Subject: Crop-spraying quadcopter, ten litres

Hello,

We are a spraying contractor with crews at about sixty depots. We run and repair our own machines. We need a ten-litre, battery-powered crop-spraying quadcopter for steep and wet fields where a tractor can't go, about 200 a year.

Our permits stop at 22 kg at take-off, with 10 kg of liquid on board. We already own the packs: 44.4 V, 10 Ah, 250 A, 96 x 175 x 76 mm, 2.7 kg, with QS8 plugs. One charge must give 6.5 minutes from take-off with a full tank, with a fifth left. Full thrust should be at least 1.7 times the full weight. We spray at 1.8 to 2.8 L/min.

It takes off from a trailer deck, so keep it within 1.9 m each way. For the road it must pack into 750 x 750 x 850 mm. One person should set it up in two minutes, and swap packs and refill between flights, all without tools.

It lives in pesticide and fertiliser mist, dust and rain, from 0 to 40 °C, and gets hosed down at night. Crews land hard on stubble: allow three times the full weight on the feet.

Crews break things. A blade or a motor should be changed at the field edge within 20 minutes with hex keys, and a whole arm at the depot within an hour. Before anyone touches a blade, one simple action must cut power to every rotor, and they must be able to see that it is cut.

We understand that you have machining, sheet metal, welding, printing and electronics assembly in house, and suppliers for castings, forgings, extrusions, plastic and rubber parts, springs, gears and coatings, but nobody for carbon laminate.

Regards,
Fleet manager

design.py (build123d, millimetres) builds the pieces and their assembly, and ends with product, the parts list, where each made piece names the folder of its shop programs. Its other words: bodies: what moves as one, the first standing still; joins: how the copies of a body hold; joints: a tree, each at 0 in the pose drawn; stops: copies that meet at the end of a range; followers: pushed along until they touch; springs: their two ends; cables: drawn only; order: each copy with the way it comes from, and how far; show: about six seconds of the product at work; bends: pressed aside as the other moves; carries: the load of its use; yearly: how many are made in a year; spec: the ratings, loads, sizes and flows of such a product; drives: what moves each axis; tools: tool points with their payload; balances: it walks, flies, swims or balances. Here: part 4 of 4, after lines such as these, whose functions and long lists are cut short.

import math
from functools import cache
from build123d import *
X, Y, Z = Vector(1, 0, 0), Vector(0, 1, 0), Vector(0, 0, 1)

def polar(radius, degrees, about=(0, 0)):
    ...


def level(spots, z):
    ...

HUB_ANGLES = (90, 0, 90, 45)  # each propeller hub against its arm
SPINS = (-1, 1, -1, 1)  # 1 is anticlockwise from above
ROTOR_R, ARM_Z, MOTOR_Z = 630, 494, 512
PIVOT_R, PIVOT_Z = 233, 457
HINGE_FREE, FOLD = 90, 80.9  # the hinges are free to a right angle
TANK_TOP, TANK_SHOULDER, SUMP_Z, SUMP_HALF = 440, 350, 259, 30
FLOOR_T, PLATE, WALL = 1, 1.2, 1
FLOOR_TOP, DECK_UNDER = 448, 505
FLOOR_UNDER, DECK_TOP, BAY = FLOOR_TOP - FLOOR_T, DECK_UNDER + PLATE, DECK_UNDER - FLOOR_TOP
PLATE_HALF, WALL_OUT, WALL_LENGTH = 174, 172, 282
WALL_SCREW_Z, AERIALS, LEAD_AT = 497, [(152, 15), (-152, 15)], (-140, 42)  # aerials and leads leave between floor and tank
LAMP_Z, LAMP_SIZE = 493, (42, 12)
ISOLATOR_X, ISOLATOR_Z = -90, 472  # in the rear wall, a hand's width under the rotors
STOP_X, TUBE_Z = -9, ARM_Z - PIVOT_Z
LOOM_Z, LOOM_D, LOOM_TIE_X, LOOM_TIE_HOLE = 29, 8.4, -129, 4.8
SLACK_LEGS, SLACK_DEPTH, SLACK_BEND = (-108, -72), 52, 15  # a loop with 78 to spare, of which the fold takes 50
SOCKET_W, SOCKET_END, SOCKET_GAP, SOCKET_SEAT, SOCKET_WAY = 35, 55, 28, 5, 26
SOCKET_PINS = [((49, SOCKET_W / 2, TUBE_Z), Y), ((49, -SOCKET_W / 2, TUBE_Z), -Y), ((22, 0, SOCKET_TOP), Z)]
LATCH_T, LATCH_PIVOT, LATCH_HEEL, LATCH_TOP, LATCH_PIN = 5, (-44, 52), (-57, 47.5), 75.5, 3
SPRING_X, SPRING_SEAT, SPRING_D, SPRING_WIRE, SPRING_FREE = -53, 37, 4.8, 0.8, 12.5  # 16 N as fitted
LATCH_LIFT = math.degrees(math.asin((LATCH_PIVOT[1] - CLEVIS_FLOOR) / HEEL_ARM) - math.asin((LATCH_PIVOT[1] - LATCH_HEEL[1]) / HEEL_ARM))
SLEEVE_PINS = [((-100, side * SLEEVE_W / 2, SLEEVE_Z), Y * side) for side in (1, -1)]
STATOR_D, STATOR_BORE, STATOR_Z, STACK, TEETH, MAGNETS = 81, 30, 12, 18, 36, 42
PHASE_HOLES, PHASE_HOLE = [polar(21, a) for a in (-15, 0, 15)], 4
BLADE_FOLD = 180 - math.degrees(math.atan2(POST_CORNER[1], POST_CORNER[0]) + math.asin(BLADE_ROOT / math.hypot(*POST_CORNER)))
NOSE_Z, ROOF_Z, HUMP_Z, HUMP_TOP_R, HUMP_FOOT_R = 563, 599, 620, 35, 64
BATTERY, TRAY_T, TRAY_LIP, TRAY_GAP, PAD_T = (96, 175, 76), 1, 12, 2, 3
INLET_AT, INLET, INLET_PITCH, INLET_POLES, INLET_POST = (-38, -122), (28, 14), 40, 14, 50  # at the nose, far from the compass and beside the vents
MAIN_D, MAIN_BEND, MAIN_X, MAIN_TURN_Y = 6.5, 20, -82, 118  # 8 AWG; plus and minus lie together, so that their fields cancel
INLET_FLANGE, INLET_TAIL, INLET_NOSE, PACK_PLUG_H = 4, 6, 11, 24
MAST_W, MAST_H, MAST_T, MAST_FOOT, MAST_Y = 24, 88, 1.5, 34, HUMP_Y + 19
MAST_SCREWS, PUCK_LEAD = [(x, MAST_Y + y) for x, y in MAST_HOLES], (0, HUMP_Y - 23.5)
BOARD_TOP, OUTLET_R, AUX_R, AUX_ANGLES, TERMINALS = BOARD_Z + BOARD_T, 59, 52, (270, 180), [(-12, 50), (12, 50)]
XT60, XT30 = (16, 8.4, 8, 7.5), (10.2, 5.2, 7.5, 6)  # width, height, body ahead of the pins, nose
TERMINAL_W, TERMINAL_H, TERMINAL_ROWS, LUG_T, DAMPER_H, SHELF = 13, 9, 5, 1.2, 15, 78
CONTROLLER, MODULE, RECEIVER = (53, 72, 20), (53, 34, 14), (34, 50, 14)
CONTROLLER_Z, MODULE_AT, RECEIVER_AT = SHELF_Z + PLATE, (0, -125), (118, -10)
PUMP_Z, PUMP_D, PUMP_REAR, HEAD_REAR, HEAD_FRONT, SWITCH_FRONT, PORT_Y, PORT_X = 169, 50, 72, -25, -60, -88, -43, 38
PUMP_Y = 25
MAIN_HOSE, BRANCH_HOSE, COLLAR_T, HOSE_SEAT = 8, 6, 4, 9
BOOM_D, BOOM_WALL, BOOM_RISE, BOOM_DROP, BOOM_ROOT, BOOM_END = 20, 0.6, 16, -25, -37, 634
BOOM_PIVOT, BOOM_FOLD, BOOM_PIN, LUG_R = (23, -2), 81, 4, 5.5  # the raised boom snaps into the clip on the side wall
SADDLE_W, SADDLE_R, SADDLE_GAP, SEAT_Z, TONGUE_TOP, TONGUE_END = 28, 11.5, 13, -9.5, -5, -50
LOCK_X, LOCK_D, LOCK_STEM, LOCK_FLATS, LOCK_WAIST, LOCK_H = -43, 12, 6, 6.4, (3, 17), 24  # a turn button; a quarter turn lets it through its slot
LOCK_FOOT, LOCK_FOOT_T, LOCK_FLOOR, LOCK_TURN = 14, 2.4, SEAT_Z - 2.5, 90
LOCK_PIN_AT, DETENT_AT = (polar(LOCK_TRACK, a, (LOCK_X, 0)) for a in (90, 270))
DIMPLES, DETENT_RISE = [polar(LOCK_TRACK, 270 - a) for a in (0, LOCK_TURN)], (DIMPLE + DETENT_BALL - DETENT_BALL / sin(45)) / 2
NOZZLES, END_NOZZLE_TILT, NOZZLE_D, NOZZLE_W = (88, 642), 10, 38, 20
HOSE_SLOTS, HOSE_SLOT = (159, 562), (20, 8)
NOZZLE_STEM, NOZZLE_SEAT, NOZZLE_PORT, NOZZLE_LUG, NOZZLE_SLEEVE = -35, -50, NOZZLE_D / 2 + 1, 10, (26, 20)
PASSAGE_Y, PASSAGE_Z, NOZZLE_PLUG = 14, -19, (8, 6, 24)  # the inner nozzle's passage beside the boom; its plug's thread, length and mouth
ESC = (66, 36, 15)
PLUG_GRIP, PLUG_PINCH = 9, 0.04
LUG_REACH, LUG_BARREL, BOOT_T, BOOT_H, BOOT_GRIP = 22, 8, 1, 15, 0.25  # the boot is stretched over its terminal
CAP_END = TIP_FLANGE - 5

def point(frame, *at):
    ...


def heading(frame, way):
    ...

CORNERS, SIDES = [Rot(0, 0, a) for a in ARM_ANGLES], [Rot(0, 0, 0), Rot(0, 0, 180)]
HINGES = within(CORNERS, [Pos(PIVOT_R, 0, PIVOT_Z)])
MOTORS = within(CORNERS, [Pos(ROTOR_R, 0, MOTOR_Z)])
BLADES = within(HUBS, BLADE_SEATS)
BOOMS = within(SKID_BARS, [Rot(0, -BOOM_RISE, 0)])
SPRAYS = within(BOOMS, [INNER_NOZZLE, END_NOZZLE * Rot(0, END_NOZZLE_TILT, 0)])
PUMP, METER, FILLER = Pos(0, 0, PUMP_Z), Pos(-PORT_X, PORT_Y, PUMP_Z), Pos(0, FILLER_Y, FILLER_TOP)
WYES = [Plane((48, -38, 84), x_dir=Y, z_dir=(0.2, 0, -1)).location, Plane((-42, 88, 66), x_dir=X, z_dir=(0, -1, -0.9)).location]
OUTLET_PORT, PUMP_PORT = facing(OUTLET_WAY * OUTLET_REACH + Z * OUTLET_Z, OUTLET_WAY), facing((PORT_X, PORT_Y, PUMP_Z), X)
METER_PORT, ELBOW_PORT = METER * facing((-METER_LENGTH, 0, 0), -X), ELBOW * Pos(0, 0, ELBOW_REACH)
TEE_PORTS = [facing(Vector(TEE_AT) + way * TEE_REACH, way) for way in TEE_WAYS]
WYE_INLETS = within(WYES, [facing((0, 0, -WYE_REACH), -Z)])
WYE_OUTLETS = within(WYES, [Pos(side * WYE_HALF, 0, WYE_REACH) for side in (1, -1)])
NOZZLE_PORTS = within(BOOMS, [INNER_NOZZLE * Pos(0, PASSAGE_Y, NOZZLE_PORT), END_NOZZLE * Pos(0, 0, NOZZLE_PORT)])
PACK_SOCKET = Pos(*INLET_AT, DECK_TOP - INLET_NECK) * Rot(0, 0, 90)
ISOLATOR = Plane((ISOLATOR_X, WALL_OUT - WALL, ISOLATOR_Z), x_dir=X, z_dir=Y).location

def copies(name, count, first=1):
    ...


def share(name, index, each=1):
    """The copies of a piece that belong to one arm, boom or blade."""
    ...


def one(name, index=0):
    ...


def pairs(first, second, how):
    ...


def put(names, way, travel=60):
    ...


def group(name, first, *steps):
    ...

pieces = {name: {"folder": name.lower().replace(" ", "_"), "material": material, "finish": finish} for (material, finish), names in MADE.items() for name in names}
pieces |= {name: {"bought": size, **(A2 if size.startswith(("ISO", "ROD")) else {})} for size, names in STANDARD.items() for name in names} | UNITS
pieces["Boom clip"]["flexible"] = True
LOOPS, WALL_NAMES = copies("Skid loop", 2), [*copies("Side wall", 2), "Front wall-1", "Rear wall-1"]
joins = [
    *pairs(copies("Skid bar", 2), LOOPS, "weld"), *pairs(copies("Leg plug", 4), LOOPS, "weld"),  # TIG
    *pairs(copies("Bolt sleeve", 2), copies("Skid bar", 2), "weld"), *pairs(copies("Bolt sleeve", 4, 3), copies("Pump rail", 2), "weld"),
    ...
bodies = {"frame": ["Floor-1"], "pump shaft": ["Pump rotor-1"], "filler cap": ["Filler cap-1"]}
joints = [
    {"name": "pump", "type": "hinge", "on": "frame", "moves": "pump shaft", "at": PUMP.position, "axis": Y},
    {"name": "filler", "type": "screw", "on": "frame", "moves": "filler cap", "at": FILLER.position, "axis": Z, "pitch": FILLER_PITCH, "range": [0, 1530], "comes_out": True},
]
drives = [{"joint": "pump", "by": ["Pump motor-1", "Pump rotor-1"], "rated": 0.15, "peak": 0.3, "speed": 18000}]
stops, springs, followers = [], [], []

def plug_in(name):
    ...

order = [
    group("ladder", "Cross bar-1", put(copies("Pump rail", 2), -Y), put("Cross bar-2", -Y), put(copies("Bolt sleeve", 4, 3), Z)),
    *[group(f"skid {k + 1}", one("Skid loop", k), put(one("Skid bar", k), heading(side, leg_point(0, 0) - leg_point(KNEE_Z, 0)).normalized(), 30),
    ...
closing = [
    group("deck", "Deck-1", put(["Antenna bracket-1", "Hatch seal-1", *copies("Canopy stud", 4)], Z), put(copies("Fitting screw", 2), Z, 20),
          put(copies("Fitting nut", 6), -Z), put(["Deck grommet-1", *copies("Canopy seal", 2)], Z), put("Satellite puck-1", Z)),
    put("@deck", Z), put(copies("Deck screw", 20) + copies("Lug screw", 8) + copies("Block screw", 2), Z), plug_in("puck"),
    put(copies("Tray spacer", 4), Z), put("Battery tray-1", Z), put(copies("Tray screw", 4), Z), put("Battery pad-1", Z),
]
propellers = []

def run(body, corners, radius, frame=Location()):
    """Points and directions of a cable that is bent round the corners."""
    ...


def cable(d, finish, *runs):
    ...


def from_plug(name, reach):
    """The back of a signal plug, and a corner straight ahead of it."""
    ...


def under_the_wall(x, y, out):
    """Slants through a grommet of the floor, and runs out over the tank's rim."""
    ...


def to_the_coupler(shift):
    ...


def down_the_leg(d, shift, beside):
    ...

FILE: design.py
# Rail 44.4 V: pack (250 A peak), its plug, the isolator key in the plus lead, the board, all in 8 AWG; 65 A in hover with a full tank, 200 A peak.
#   The key is the stop: it stands outside the rear wall, goes in last with the canopy shut, and pulling it cuts every drive.
#   Each motor: 80 A fuse, XT60 outlet, two 12 AWG leads, 80 A speed controller, MR60 plug, three phase leads; throttle by a signal pair from the flight controller.
#   Each motor's fuse blows only on a short, since a lost rotor brings the craft down; its speed controller limits the current.
#   Pump: 5 A fuse, XT30 outlet, two-core lead, coupler at the leg, 1.4 A; speed by a signal pair from the flight controller.
# Rail 5 V, 3 A: 2 A fuse, XT30 outlet, power module, flight controller; from there one lead each to receiver, satellite puck, lamp and, by the coupler, flow meter.
# Each unit comes with its leads potted in, and each signal lead ends in a keyed plug at the flight controller.
# The two Y pieces hang on their three hoses, and the coupler on its leads.
LIVE, RETURN, HOSE = "red rubber", "black rubber", "#eef0ee plastic"
SIGNAL_Z, AUX_END, AUX_Z = CONTROLLER_Z + CONTROLLER[2] / 2, AUX_R + XT30[2] + XT30[3] + PLUG_GRIP, BOARD_TOP + XT30[1] / 2
LUG_Z, UNIT_TOP, PLUG_Z = BOARD_TOP + TERMINAL_H + LUG_T / 2, FLOOR_TOP + MODULE[2], BOARD_TOP + XT60[1] / 2 - PIVOT_Z
AERIAL_Y, RECEIVER_BACK = AERIALS[0][1], RECEIVER_AT[1] + RECEIVER[1] / 2
PLUS_LUG, MINUS_LUG = (Vector(x, y + LUG_REACH, LUG_Z) for x, y in TERMINALS)
PACK_MINUS, PACK_PLUS, KEY_IN, KEY_OUT = (point(seat, side * INLET_POLES / 2, 0, -INLET_FLANGE - INLET_TAIL) for seat in (PACK_SOCKET, ISOLATOR) for side in (1, -1))
PLUS_X, MINUS_X, KEY_TURN_Y = MAIN_X - MAIN_D / 2, MAIN_X + MAIN_D / 2, MAIN_TURN_Y - MAIN_D
cables = [
    cable(MAIN_D, LIVE, run("frame", [PACK_PLUS, *level([(PACK_PLUS.X, PACK_PLUS.Y), (PLUS_X, PACK_PLUS.Y), (PLUS_X, MAIN_TURN_Y)], ISOLATOR_Z), KEY_IN], MAIN_BEND)),
    cable(MAIN_D, LIVE, run("frame", [KEY_OUT, (KEY_OUT.X, KEY_TURN_Y, ISOLATOR_Z - 1.5 * MAIN_D), (PLUS_LUG.X, KEY_TURN_Y, LUG_Z), PLUS_LUG], MAIN_BEND)),
    cable(MAIN_D, RETURN, run("frame", [PACK_MINUS, *level([(PACK_MINUS.X, PACK_MINUS.Y), (MINUS_X, PACK_MINUS.Y), (MINUS_X, MAIN_TURN_Y)], ISOLATOR_Z),
                                        (MINUS_LUG.X, MAIN_TURN_Y, LUG_Z), MINUS_LUG], MAIN_BEND)),
    cable(4, RETURN, run("frame", [(0, -AUX_END, AUX_Z), (0, MODULE_AT[1] + MODULE[1] / 2, UNIT_TOP - 5)], 0)),
    cable(3, RETURN, run("frame", [*from_plug("module", 80), (-12, MODULE_AT[1], UNIT_TOP)], 12)),
    cable(3, RETURN, run("frame", [from_plug("puck", 0)[0], (*PUCK_LEAD, SIGNAL_Z), (*PUCK_LEAD, DECK_TOP + MAST_H)], 12)),
    cable(3, RETURN, run("frame", [*from_plug("lamp", 20), (12, WALL_OUT - WALL - 7, LAMP_Z)], 12)),
    cable(3, RETURN, run("frame", [*from_plug("receiver", 85), (*RECEIVER_AT, UNIT_TOP)], 12)),
    cable(2.5, RETURN, run("frame", [(116, RECEIVER_BACK - 4, UNIT_TOP), (116, RECEIVER_BACK - 4, 486), *under_the_wall(*AERIALS[0], 180), (180, AERIAL_Y, 410)], 8)),
    cable(2.5, RETURN, run("frame", [(108, RECEIVER_BACK - 4, UNIT_TOP), (108, RECEIVER_BACK - 4, 500), (-110, AERIAL_Y, 500), *under_the_wall(*AERIALS[1], 180), (-180, AERIAL_Y, 410)], 8)),
    cable(4, RETURN, run("frame", [(-AUX_END, 0, AUX_Z), (-92, 0, AUX_Z), (-108, LEAD_AT[1], AUX_Z + 3), *to_the_coupler(0)], 12)),
    cable(2, RETURN, run("frame", [*from_plug("pump", 40), (-100, LEAD_AT[1] + 3.2, AUX_Z + 12), *to_the_coupler(3.2)], 12)),
    cable(2, RETURN, run("frame", [*from_plug("meter", 55), (-112, LEAD_AT[1] - 3.2, AUX_Z + 10), *to_the_coupler(-3.2)], 12)),
    cable(4, RETURN, run("frame", [*down_the_leg(4, 1, -1), (-80, 132, 190), (-12, 96, PUMP_Z), (-12, PUMP_REAR, PUMP_Z)], 13)),
    cable(2, RETURN, run("frame", [*down_the_leg(2, -2.5, 2.1), (-60, 125, 204), (-60, PORT_Y, 204), (-60, PORT_Y, PUMP_Z + 9.5)], 13)),
    cable(3, RETURN, run("frame", [(0, HEAD_FRONT - 12, 17), (0, HEAD_FRONT - 12, 30), (0, PUMP_Y - 38, 30)], 10, PUMP)),
    cable(MAIN_HOSE, HOSE, run("frame", [OUTLET_PORT.position, point(OUTLET_PORT, 0, 0, 112), (121, 70, PUMP_Z), (105, PORT_Y, PUMP_Z), PUMP_PORT.position], 36)),
    cable(MAIN_HOSE, HOSE, run("frame", [ELBOW_PORT.position, point(ELBOW_PORT, 0, 0, 76), point(TEE_PORTS[0], 0, 0, 40), TEE_PORTS[0].position], 34)),
    cable(MAIN_HOSE, HOSE, run("frame", [TEE_PORTS[1].position, point(TEE_PORTS[1], 0, 0, 66), (66, -14, 160), point(WYE_INLETS[0], 0, 0, 28), WYE_INLETS[0].position], 26)),
    cable(MAIN_HOSE, HOSE, run("frame", [TEE_PORTS[2].position, point(TEE_PORTS[2], 0, 0, 36), (-28, 122, 145), point(WYE_INLETS[1], 0, 0, 22), WYE_INLETS[1].position], 26)),
]

for pole, finish, rise in ((PACK_PLUS, LIVE, 36), (PACK_MINUS, RETURN, 22)):
    top = Vector(pole.X, pole.Y, DECK_TOP + PACK_PLUG_H)
    cables.append(cable(MAIN_D, finish, run("frame", [(top.X, -BATTERY[1] / 2, top.Z + rise), top + Z * rise, top], 21)))

for k, (hinge, motor) in enumerate(zip(HINGES, MOTORS)):
    n, out, across = k + 1, heading(hinge, X), heading(hinge, Y)
    arm, latch, rotor, fold = f"arm {n}", f"latch {n}", f"rotor {n}", f"fold {n}"
    bracket, socket, hook, tube, mount, base, shaft, bell, yoke = (one(name, k) for name in (
        "Corner bracket", "Arm socket", "Arm latch", "Arm tube", "Motor mount", "Motor base", "Motor shaft", "Motor bell", "Hub yoke"))
    outers, inners, washers = share("Bearing outer ring", k, 2), share("Bearing inner ring", k, 2), share("Blade washer", k, 4)
    blades = share("Anticlockwise blade" if SPINS[k] > 0 else "Clockwise blade", k // 2, 2)
    tangs = share("Blade tang", k, 2)
    bodies[latch] = [hook]
    bodies[arm] = [socket, tube, mount, base, *outers, *share("Socket screw", k, 3), *share("Clamp screw", k, 6), *share("Sleeve screw", k, 2),
                   *share("Cover screw", k, 4), *share("Motor screw", k, 4), *share("Lead grommet", k, 3),
                   *[one(name, k) for name in ("Pivot bolt", "Pivot nut", "Clamp cap", "Mount cover", "Speed controller", "Stator", "Outer spacer",
                                               "Preload spring", "Phase plug", "Socket liner")]]
    bodies[rotor] = [shaft, bell, yoke, *inners, *washers, *share("Hub screw", k, 4), *share("Strap screw", k, 2), *share("Blade bolt", k, 2), *share("Blade bush", k, 2),
                     *share("Blade spring", k, 2), *[one(name, k) for name in ("Magnet ring", "Inner spacer", "Shaft collar", "End washer", "End screw", "Hub strap")]]
    # Stator and upper bearing slide home and are bonded with retaining compound for 175 C, so that nothing pinches the bearing.
    # Each bell with its ring and shaft is balanced to G2.5 with putty, and blades are paired within 0.1 g
    joins += [*pairs(share("Pivot bush", k, 2) + [one("Latch pin", k), one("Cable bush", k)], [bracket], "press"), [tube, socket, "glue"], [one("Clamp cap", k), tube, "clamp"],
              [one("Speed controller", k), one("Mount cover", k), "glue"], *pairs([outers[1], one("Stator", k), one("Phase plug", k)], [base], "glue"),
              *pairs(share("Lead grommet", k, 3), [base], "press"), [one("Socket liner", k), socket, "press"],
              *pairs(inners + [bell], [shaft], "press"), [one("Magnet ring", k), bell, "press"],
              [one("End screw", k), shaft, "glue"]]  # thread locker
    joints += [
        {"name": latch, "type": "hinge", "on": "frame", "moves": latch, "at": point(hinge, LATCH_PIVOT[0], 0, LATCH_PIVOT[1]), "axis": -across, "range": [0, LATCH_LIFT]},
        {"name": fold, "type": "hinge", "on": "frame", "moves": arm, "at": hinge.position, "axis": across, "range": [0, FOLD], "holds_by": [hook, socket],
         "after": {latch: LATCH_LIFT, rotor: 90 - HUB_ANGLES[k]}},
        {"name": rotor, "type": "hinge", "on": arm, "moves": rotor, "at": motor.position, "axis": Z},
    ]
    stops += [{"joint": fold, "at": 0, "between": [socket, bracket]}, {"joint": fold, "at": FOLD, "between": [one("Mount cover", k), LOOPS[k // 2]]}]
    stops += [{"joint": latch, "at": 0, "between": [hook, bracket]}, {"joint": latch, "at": LATCH_LIFT, "between": [hook, bracket]}]
    for m, blade in enumerate(blades):
        name = f"blade {n}{'ab'[m]}"
        bodies[name] = [blade, tangs[m]]
        joins.append([blade, tangs[m], "overmould"])
        propellers.append(group(name, tangs[m], put(blade, Z)))
        joints.append({"name": name, "type": "hinge", "on": rotor, "moves": name, "at": BLADES[2 * k + m].position, "axis": Z,
                       "range": [-BLADE_FOLD, BLADE_FOLD], "holds_by": [washers[2 * m + 1], blade]})
        stops += [{"joint": name, "at": at, "between": [blade, yoke]} for at in (-BLADE_FOLD, BLADE_FOLD)]
    springs.append({"copy": one("Latch spring", k), "from": ["frame", point(hinge, SPRING_X, 0, SPRING_SEAT)], "to": [latch, point(hinge, SPRING_X, 0, LATCH_HEEL[1])]})
    drives.append({"joint": rotor, "by": [one("Stator", k), one("Magnet ring", k)], "rated": 2.4, "peak": 4.8, "speed": 23400})  # 3900 rpm under load
    order += [
        group(f"bell {n}", bell, put(shaft, Z, 70), put(one("Magnet ring", k), -Z), put(one("Shaft collar", k), -Z)),
        group(f"motor {n}", base, put([outers[1], inners[1]], -Z), put(share("Lead grommet", k, 3), -Z), put(one("Stator", k), Z), put(f"@bell {n}", Z),
              put([one("Outer spacer", k), one("Inner spacer", k)], -Z), put(one("Preload spring", k), -Z), put([outers[0], inners[0]], -Z),
              put(one("End washer", k), -Z), put(one("End screw", k), -Z), put(one("Phase plug", k), -Z)),
        group(f"cover {n}", one("Mount cover", k), put(one("Speed controller", k), Z)),
        group(arm, mount, put(f"@motor {n}", Z), put(share("Motor screw", k, 4), -Z),
              put(f"@cover {n}", -Z), put(share("Cover screw", k, 4), -Z),
              put(tube, -out), put(one("Clamp cap", k), -Z), put(share("Clamp screw", k, 6), -Z),
              *[put(screw, heading(motor, way)) for screw, (_, way) in zip(share("Sleeve screw", k, 2), SLEEVE_PINS)], put(socket, -out), put(one("Socket liner", k), -out),
              *[put(screw, heading(hinge, way)) for screw, (_, way) in zip(share("Socket screw", k, 3), SOCKET_PINS)]),
        put(f"@{arm}", out), put(one("Pivot bolt", k), across), put(one("Pivot nut", k), -across),
        put(one("Latch spring", k), Z), put(hook, Z), put(one("Latch pin", k), across, 20), put(one("Motor plug", k), out, 12), plug_in(f"motor {n}"),
    ]
    propellers += [
        put(yoke, Z), put(share("Hub screw", k, 4), Z), put(share("Blade bush", k, 2), Z), put(washers[::2], Z), *[put(f"@blade {n}{end}", Z) for end in "ab"], put(washers[1::2], Z),
        put(share("Blade spring", k, 2), Z), put(one("Hub strap", k), Z), put(share("Blade bolt", k, 2) + share("Strap screw", k, 2), Z),
    ]
    plug_end, esc_end = OUTLET_R + XT60[2] + XT60[3] + PLUG_GRIP - PIVOT_R, ROTOR_R - PIVOT_R - ESC[0] / 2
    # The leads are tied down behind their plug; their loop lies toward the side wall, and feeds through the bush as the arm folds.
    for d, finish, y, z in ((4, LIVE, -2.1, 0), (4, RETURN, 2.1, 0), (2, "white rubber", 0, 3)):
        side, near, far = -SPINS[k], SLACK_LEGS[0] - y, SLACK_LEGS[1] + y
        slack = [(near, y, PLUG_Z), (near, SLACK_DEPTH + y, PLUG_Z + 10), (far, SLACK_DEPTH + y, PLUG_Z + 14), (far, y, LOOM_Z), (STOP_X - 8, y, LOOM_Z)]
        start = [point(hinge, plug_end, side * y, PLUG_Z)] if y else [*from_plug(f"motor {n}", 22), point(hinge, plug_end + 6, 0, PLUG_Z + z)]
        inside = run("frame", start + [point(hinge, a, side * b, c + z) for a, b, c in slack], SLACK_BEND if y else SLACK_BEND - 2)
        cables.append(cable(d, finish, inside, [[arm, point(hinge, x, side * y, height + z), out] for x, height in ((2 * SOCKET_SEAT, TUBE_Z - 3), (esc_end, LOOM_Z - 2))]))
    cables += [cable(3, "blue rubber", run(arm, [(x, y, 0), (x, y, STATOR_Z)], 0, motor)) for x, y in PHASE_HOLES]

order += closing
for k, frame in enumerate(BOOMS):
    n, out, across, up = k + 1, heading(frame, X), heading(frame, Y), heading(frame, Z)
    boom, lock, detent = f"boom {n}", f"boom lock {n}", f"detent {n}"
    button, pin, plunger, ball = (one(name, k) for name in ("Boom lock", "Lock pin", "Detent body", "Detent ball"))
    saddle, cradle, tube, inner, end = (one(name, k) for name in ("Boom saddle", "Boom cradle", "Boom tube", "Inner nozzle body", "End nozzle body"))
    sprayers = ("Nozzle screen", "Nozzle gasket", "Nozzle tip", "Nozzle cap")
    bodies[lock] = [one(name, k) for name in ("Boom lock", "Lock washer", "Lock screw")]
    bodies[detent] = [ball]
    bodies[boom] = [cradle, tube, inner, end, pin, plunger, one("Hose bush", k), one("Blanking screw", k),
                    *[copy for name in ("Pinch screw", "Nozzle screw", "Nozzle collar", *sprayers) for copy in share(name, k, 2)]]
    joins += [*pairs([cradle, inner, end], [tube], "clamp"), *pairs([pin, plunger], [cradle], "press"), *pairs(share("Nozzle collar", k, 2), [inner, end], "press"),
              [one("Hose bush", k), tube, "press"], [one("Lock screw", k), button, "glue"]]  # thread locker
    joints += [
        {"name": boom, "type": "hinge", "on": "frame", "moves": boom, "at": point(frame, BOOM_PIVOT[0], 0, BOOM_PIVOT[1]), "axis": -across,
         "range": [0, BOOM_FOLD], "after": {lock: LOCK_TURN}, "holds_by": [one("Boom washer", 2 * k), cradle]},
        {"name": lock, "type": "hinge", "on": boom, "moves": lock, "at": point(frame, LOCK_X, 0, SEAT_Z), "axis": up, "range": [0, LOCK_TURN], "holds_by": [one("Lock washer", k), cradle]},
        {"name": detent, "type": "slide", "on": boom, "moves": detent, "at": point(frame, *DETENT_AT, LOCK_FLOOR), "axis": up, "range": [-DETENT_RISE - 0.1, 0]},
    ]
    stops += [{"joint": boom, "at": 0, "between": [cradle, saddle]}, {"joint": boom, "at": BOOM_FOLD, "between": [tube, one("Boom clip", k)]}]
    stops += [{"joint": lock, "at": at, "between": [button, pin]} for at in (0, LOCK_TURN)]
    followers.append({"joint": detent, "between": [ball, button], "toward": 1})
    order += [
        put(saddle, up), put(one("Saddle bolt", k), out), put(one("Saddle nut", k), -out, 15),
        group(f"cradle {n}", cradle, put([plunger, ball], up), put(pin, up)),
        group(boom, tube, put(f"@cradle {n}", -out, 100), put(share("Pinch screw", k, 2), -across), put(one("Hose bush", k), -out),
              put(inner, out, BOOM_END), put(end, out), put([one("Nozzle screw", 2 * k), *share("Nozzle collar", k, 2)], up),
              put([one("Nozzle screw", 2 * k + 1), one("Blanking screw", k)], across),
              *[put(one(name, m), heading(SPRAYS[m], -Z)) for m in (2 * k, 2 * k + 1) for name in sprayers]),
        put(button, -out, 20), put(f"@{boom}", -up, 20), put(share("Boom washer", k, 2), up), put(share("Boom spring", k, 2), up), put(one("Boom bolt", k), across),
        put(one("Boom nut", k), -across), put(one("Lock washer", k), -up, 30), put(one("Lock screw", k), -up, 40),
        group(f"wye {n}", one("Wye", k), put(one("Main collar", 6 + k), heading(WYES[k], -Z)), put(share("Branch collar", k, 2), heading(WYES[k], Z))),
        put(f"@wye {n}", heading(WYES[k], Z), 20),
    ]
    for port, inlet, slot, nozzle, y, z in zip(WYE_OUTLETS[2 * k:], NOZZLE_PORTS[2 * k:], HOSE_SLOTS, NOZZLES, (PASSAGE_Y, 0), (BOOM_DROP + 3.2, BOOM_DROP - 3.2)):
        rise, mouth = slot + 4, BOOM_DROP + NOZZLE_PORT
        sag = [["frame", port.position, heading(port, Z)], ["frame", point(SIDES[k], 95, -28, 39 + 2 * (z - BOOM_DROP)), heading(SIDES[k], (*polar(1, 20 + 20 * k), 0))]]
        loop = [[boom, point(frame, (rise + nozzle) / 2, y / 2, mouth + 37), heading(frame, Vector(nozzle - rise, y).normalized())],
                [boom, point(inlet, 0, 0, COLLAR_T), -up], [boom, point(inlet, 0, 0, -HOSE_SEAT), -up]]
        cables.append(cable(BRANCH_HOSE, HOSE, sag, run(boom, [(TONGUE_END, 0, z), (rise, 0, z), (rise, 0, z + 20)], 20, frame), loop))

# The belts are laid open through the tray's ears before the pack goes on, and are closed over it.
order += [*propellers, put("Battery-1", Z, 100), {"put": copies("Battery belt", 2), "in_place": "tied"}, put("Battery plug-1", Z),
          group("canopy", "Canopy-1", put(copies("Canopy grommet", 4), Z)), put("@canopy", Z, 130), put("Isolator key-1", Y)]


def each(name, count, value):
    return {name.format(k + 1): value for k in range(count)}


SPRAYING = {"pump": 3600, **{f"rotor {k + 1}": spin * 2160 + 90 - HUB_ANGLES[k] for k, spin in enumerate(SPINS)}}
product = {
    "name": "Ten-litre crop-spraying quadcopter",
    "yearly": 200,
    "pieces": pieces, "bodies": bodies, "joins": joins, "joints": joints, "stops": stops, "springs": springs,
    "followers": followers, "bends": [[one("Boom clip", k), one("Boom tube", k)] for k in range(2)],
    "drives": drives, "cables": cables, "order": order, "balances": True,
    "tools": [{"on": "Tank-1", "at": [0, 0, TANK_SHOULDER], "payload_kg": 10}],
    "carries": [{"on": ["Tank-1"], "newtons": 100}],
    "show": [
        {"move": SPRAYING, "seconds": 3.5, "steady": True},
        {"move": each("blade {}a", 4, 90) | each("blade {}b", 4, -90) | each("latch {}", 4, LATCH_LIFT) | each("boom lock {}", 2, LOCK_TURN), "seconds": 1},
        {"move": each("fold {}", 4, FOLD) | each("boom {}", 2, BOOM_FOLD), "seconds": 2},
    ],
    "spec": {
        "grams": 12000,
        "size": [None, None, HUMP_Z], "volts": 44.4, "watts": 2900,
        "loads": [{"on": mount, "newtons": 108, "way": Z} for mount in copies("Motor mount", 4)],
        "flows": [
            {"of": "water", "bar": 0.02, "in": point(FILLER, 0, 0, -3), "out": point(OUTLET_PORT, 0, 0, -6), "bore": 5},
            *[{"of": "water", "bar": 3.5, "in": point(inlet, 0, 0, -HOSE_SEAT - 1), "out": point(spray, 0, 0, CAP_END - 3.5), "bore": 1} for inlet, spray in zip(NOZZLE_PORTS[:2], SPRAYS)],
        ],
    },
}
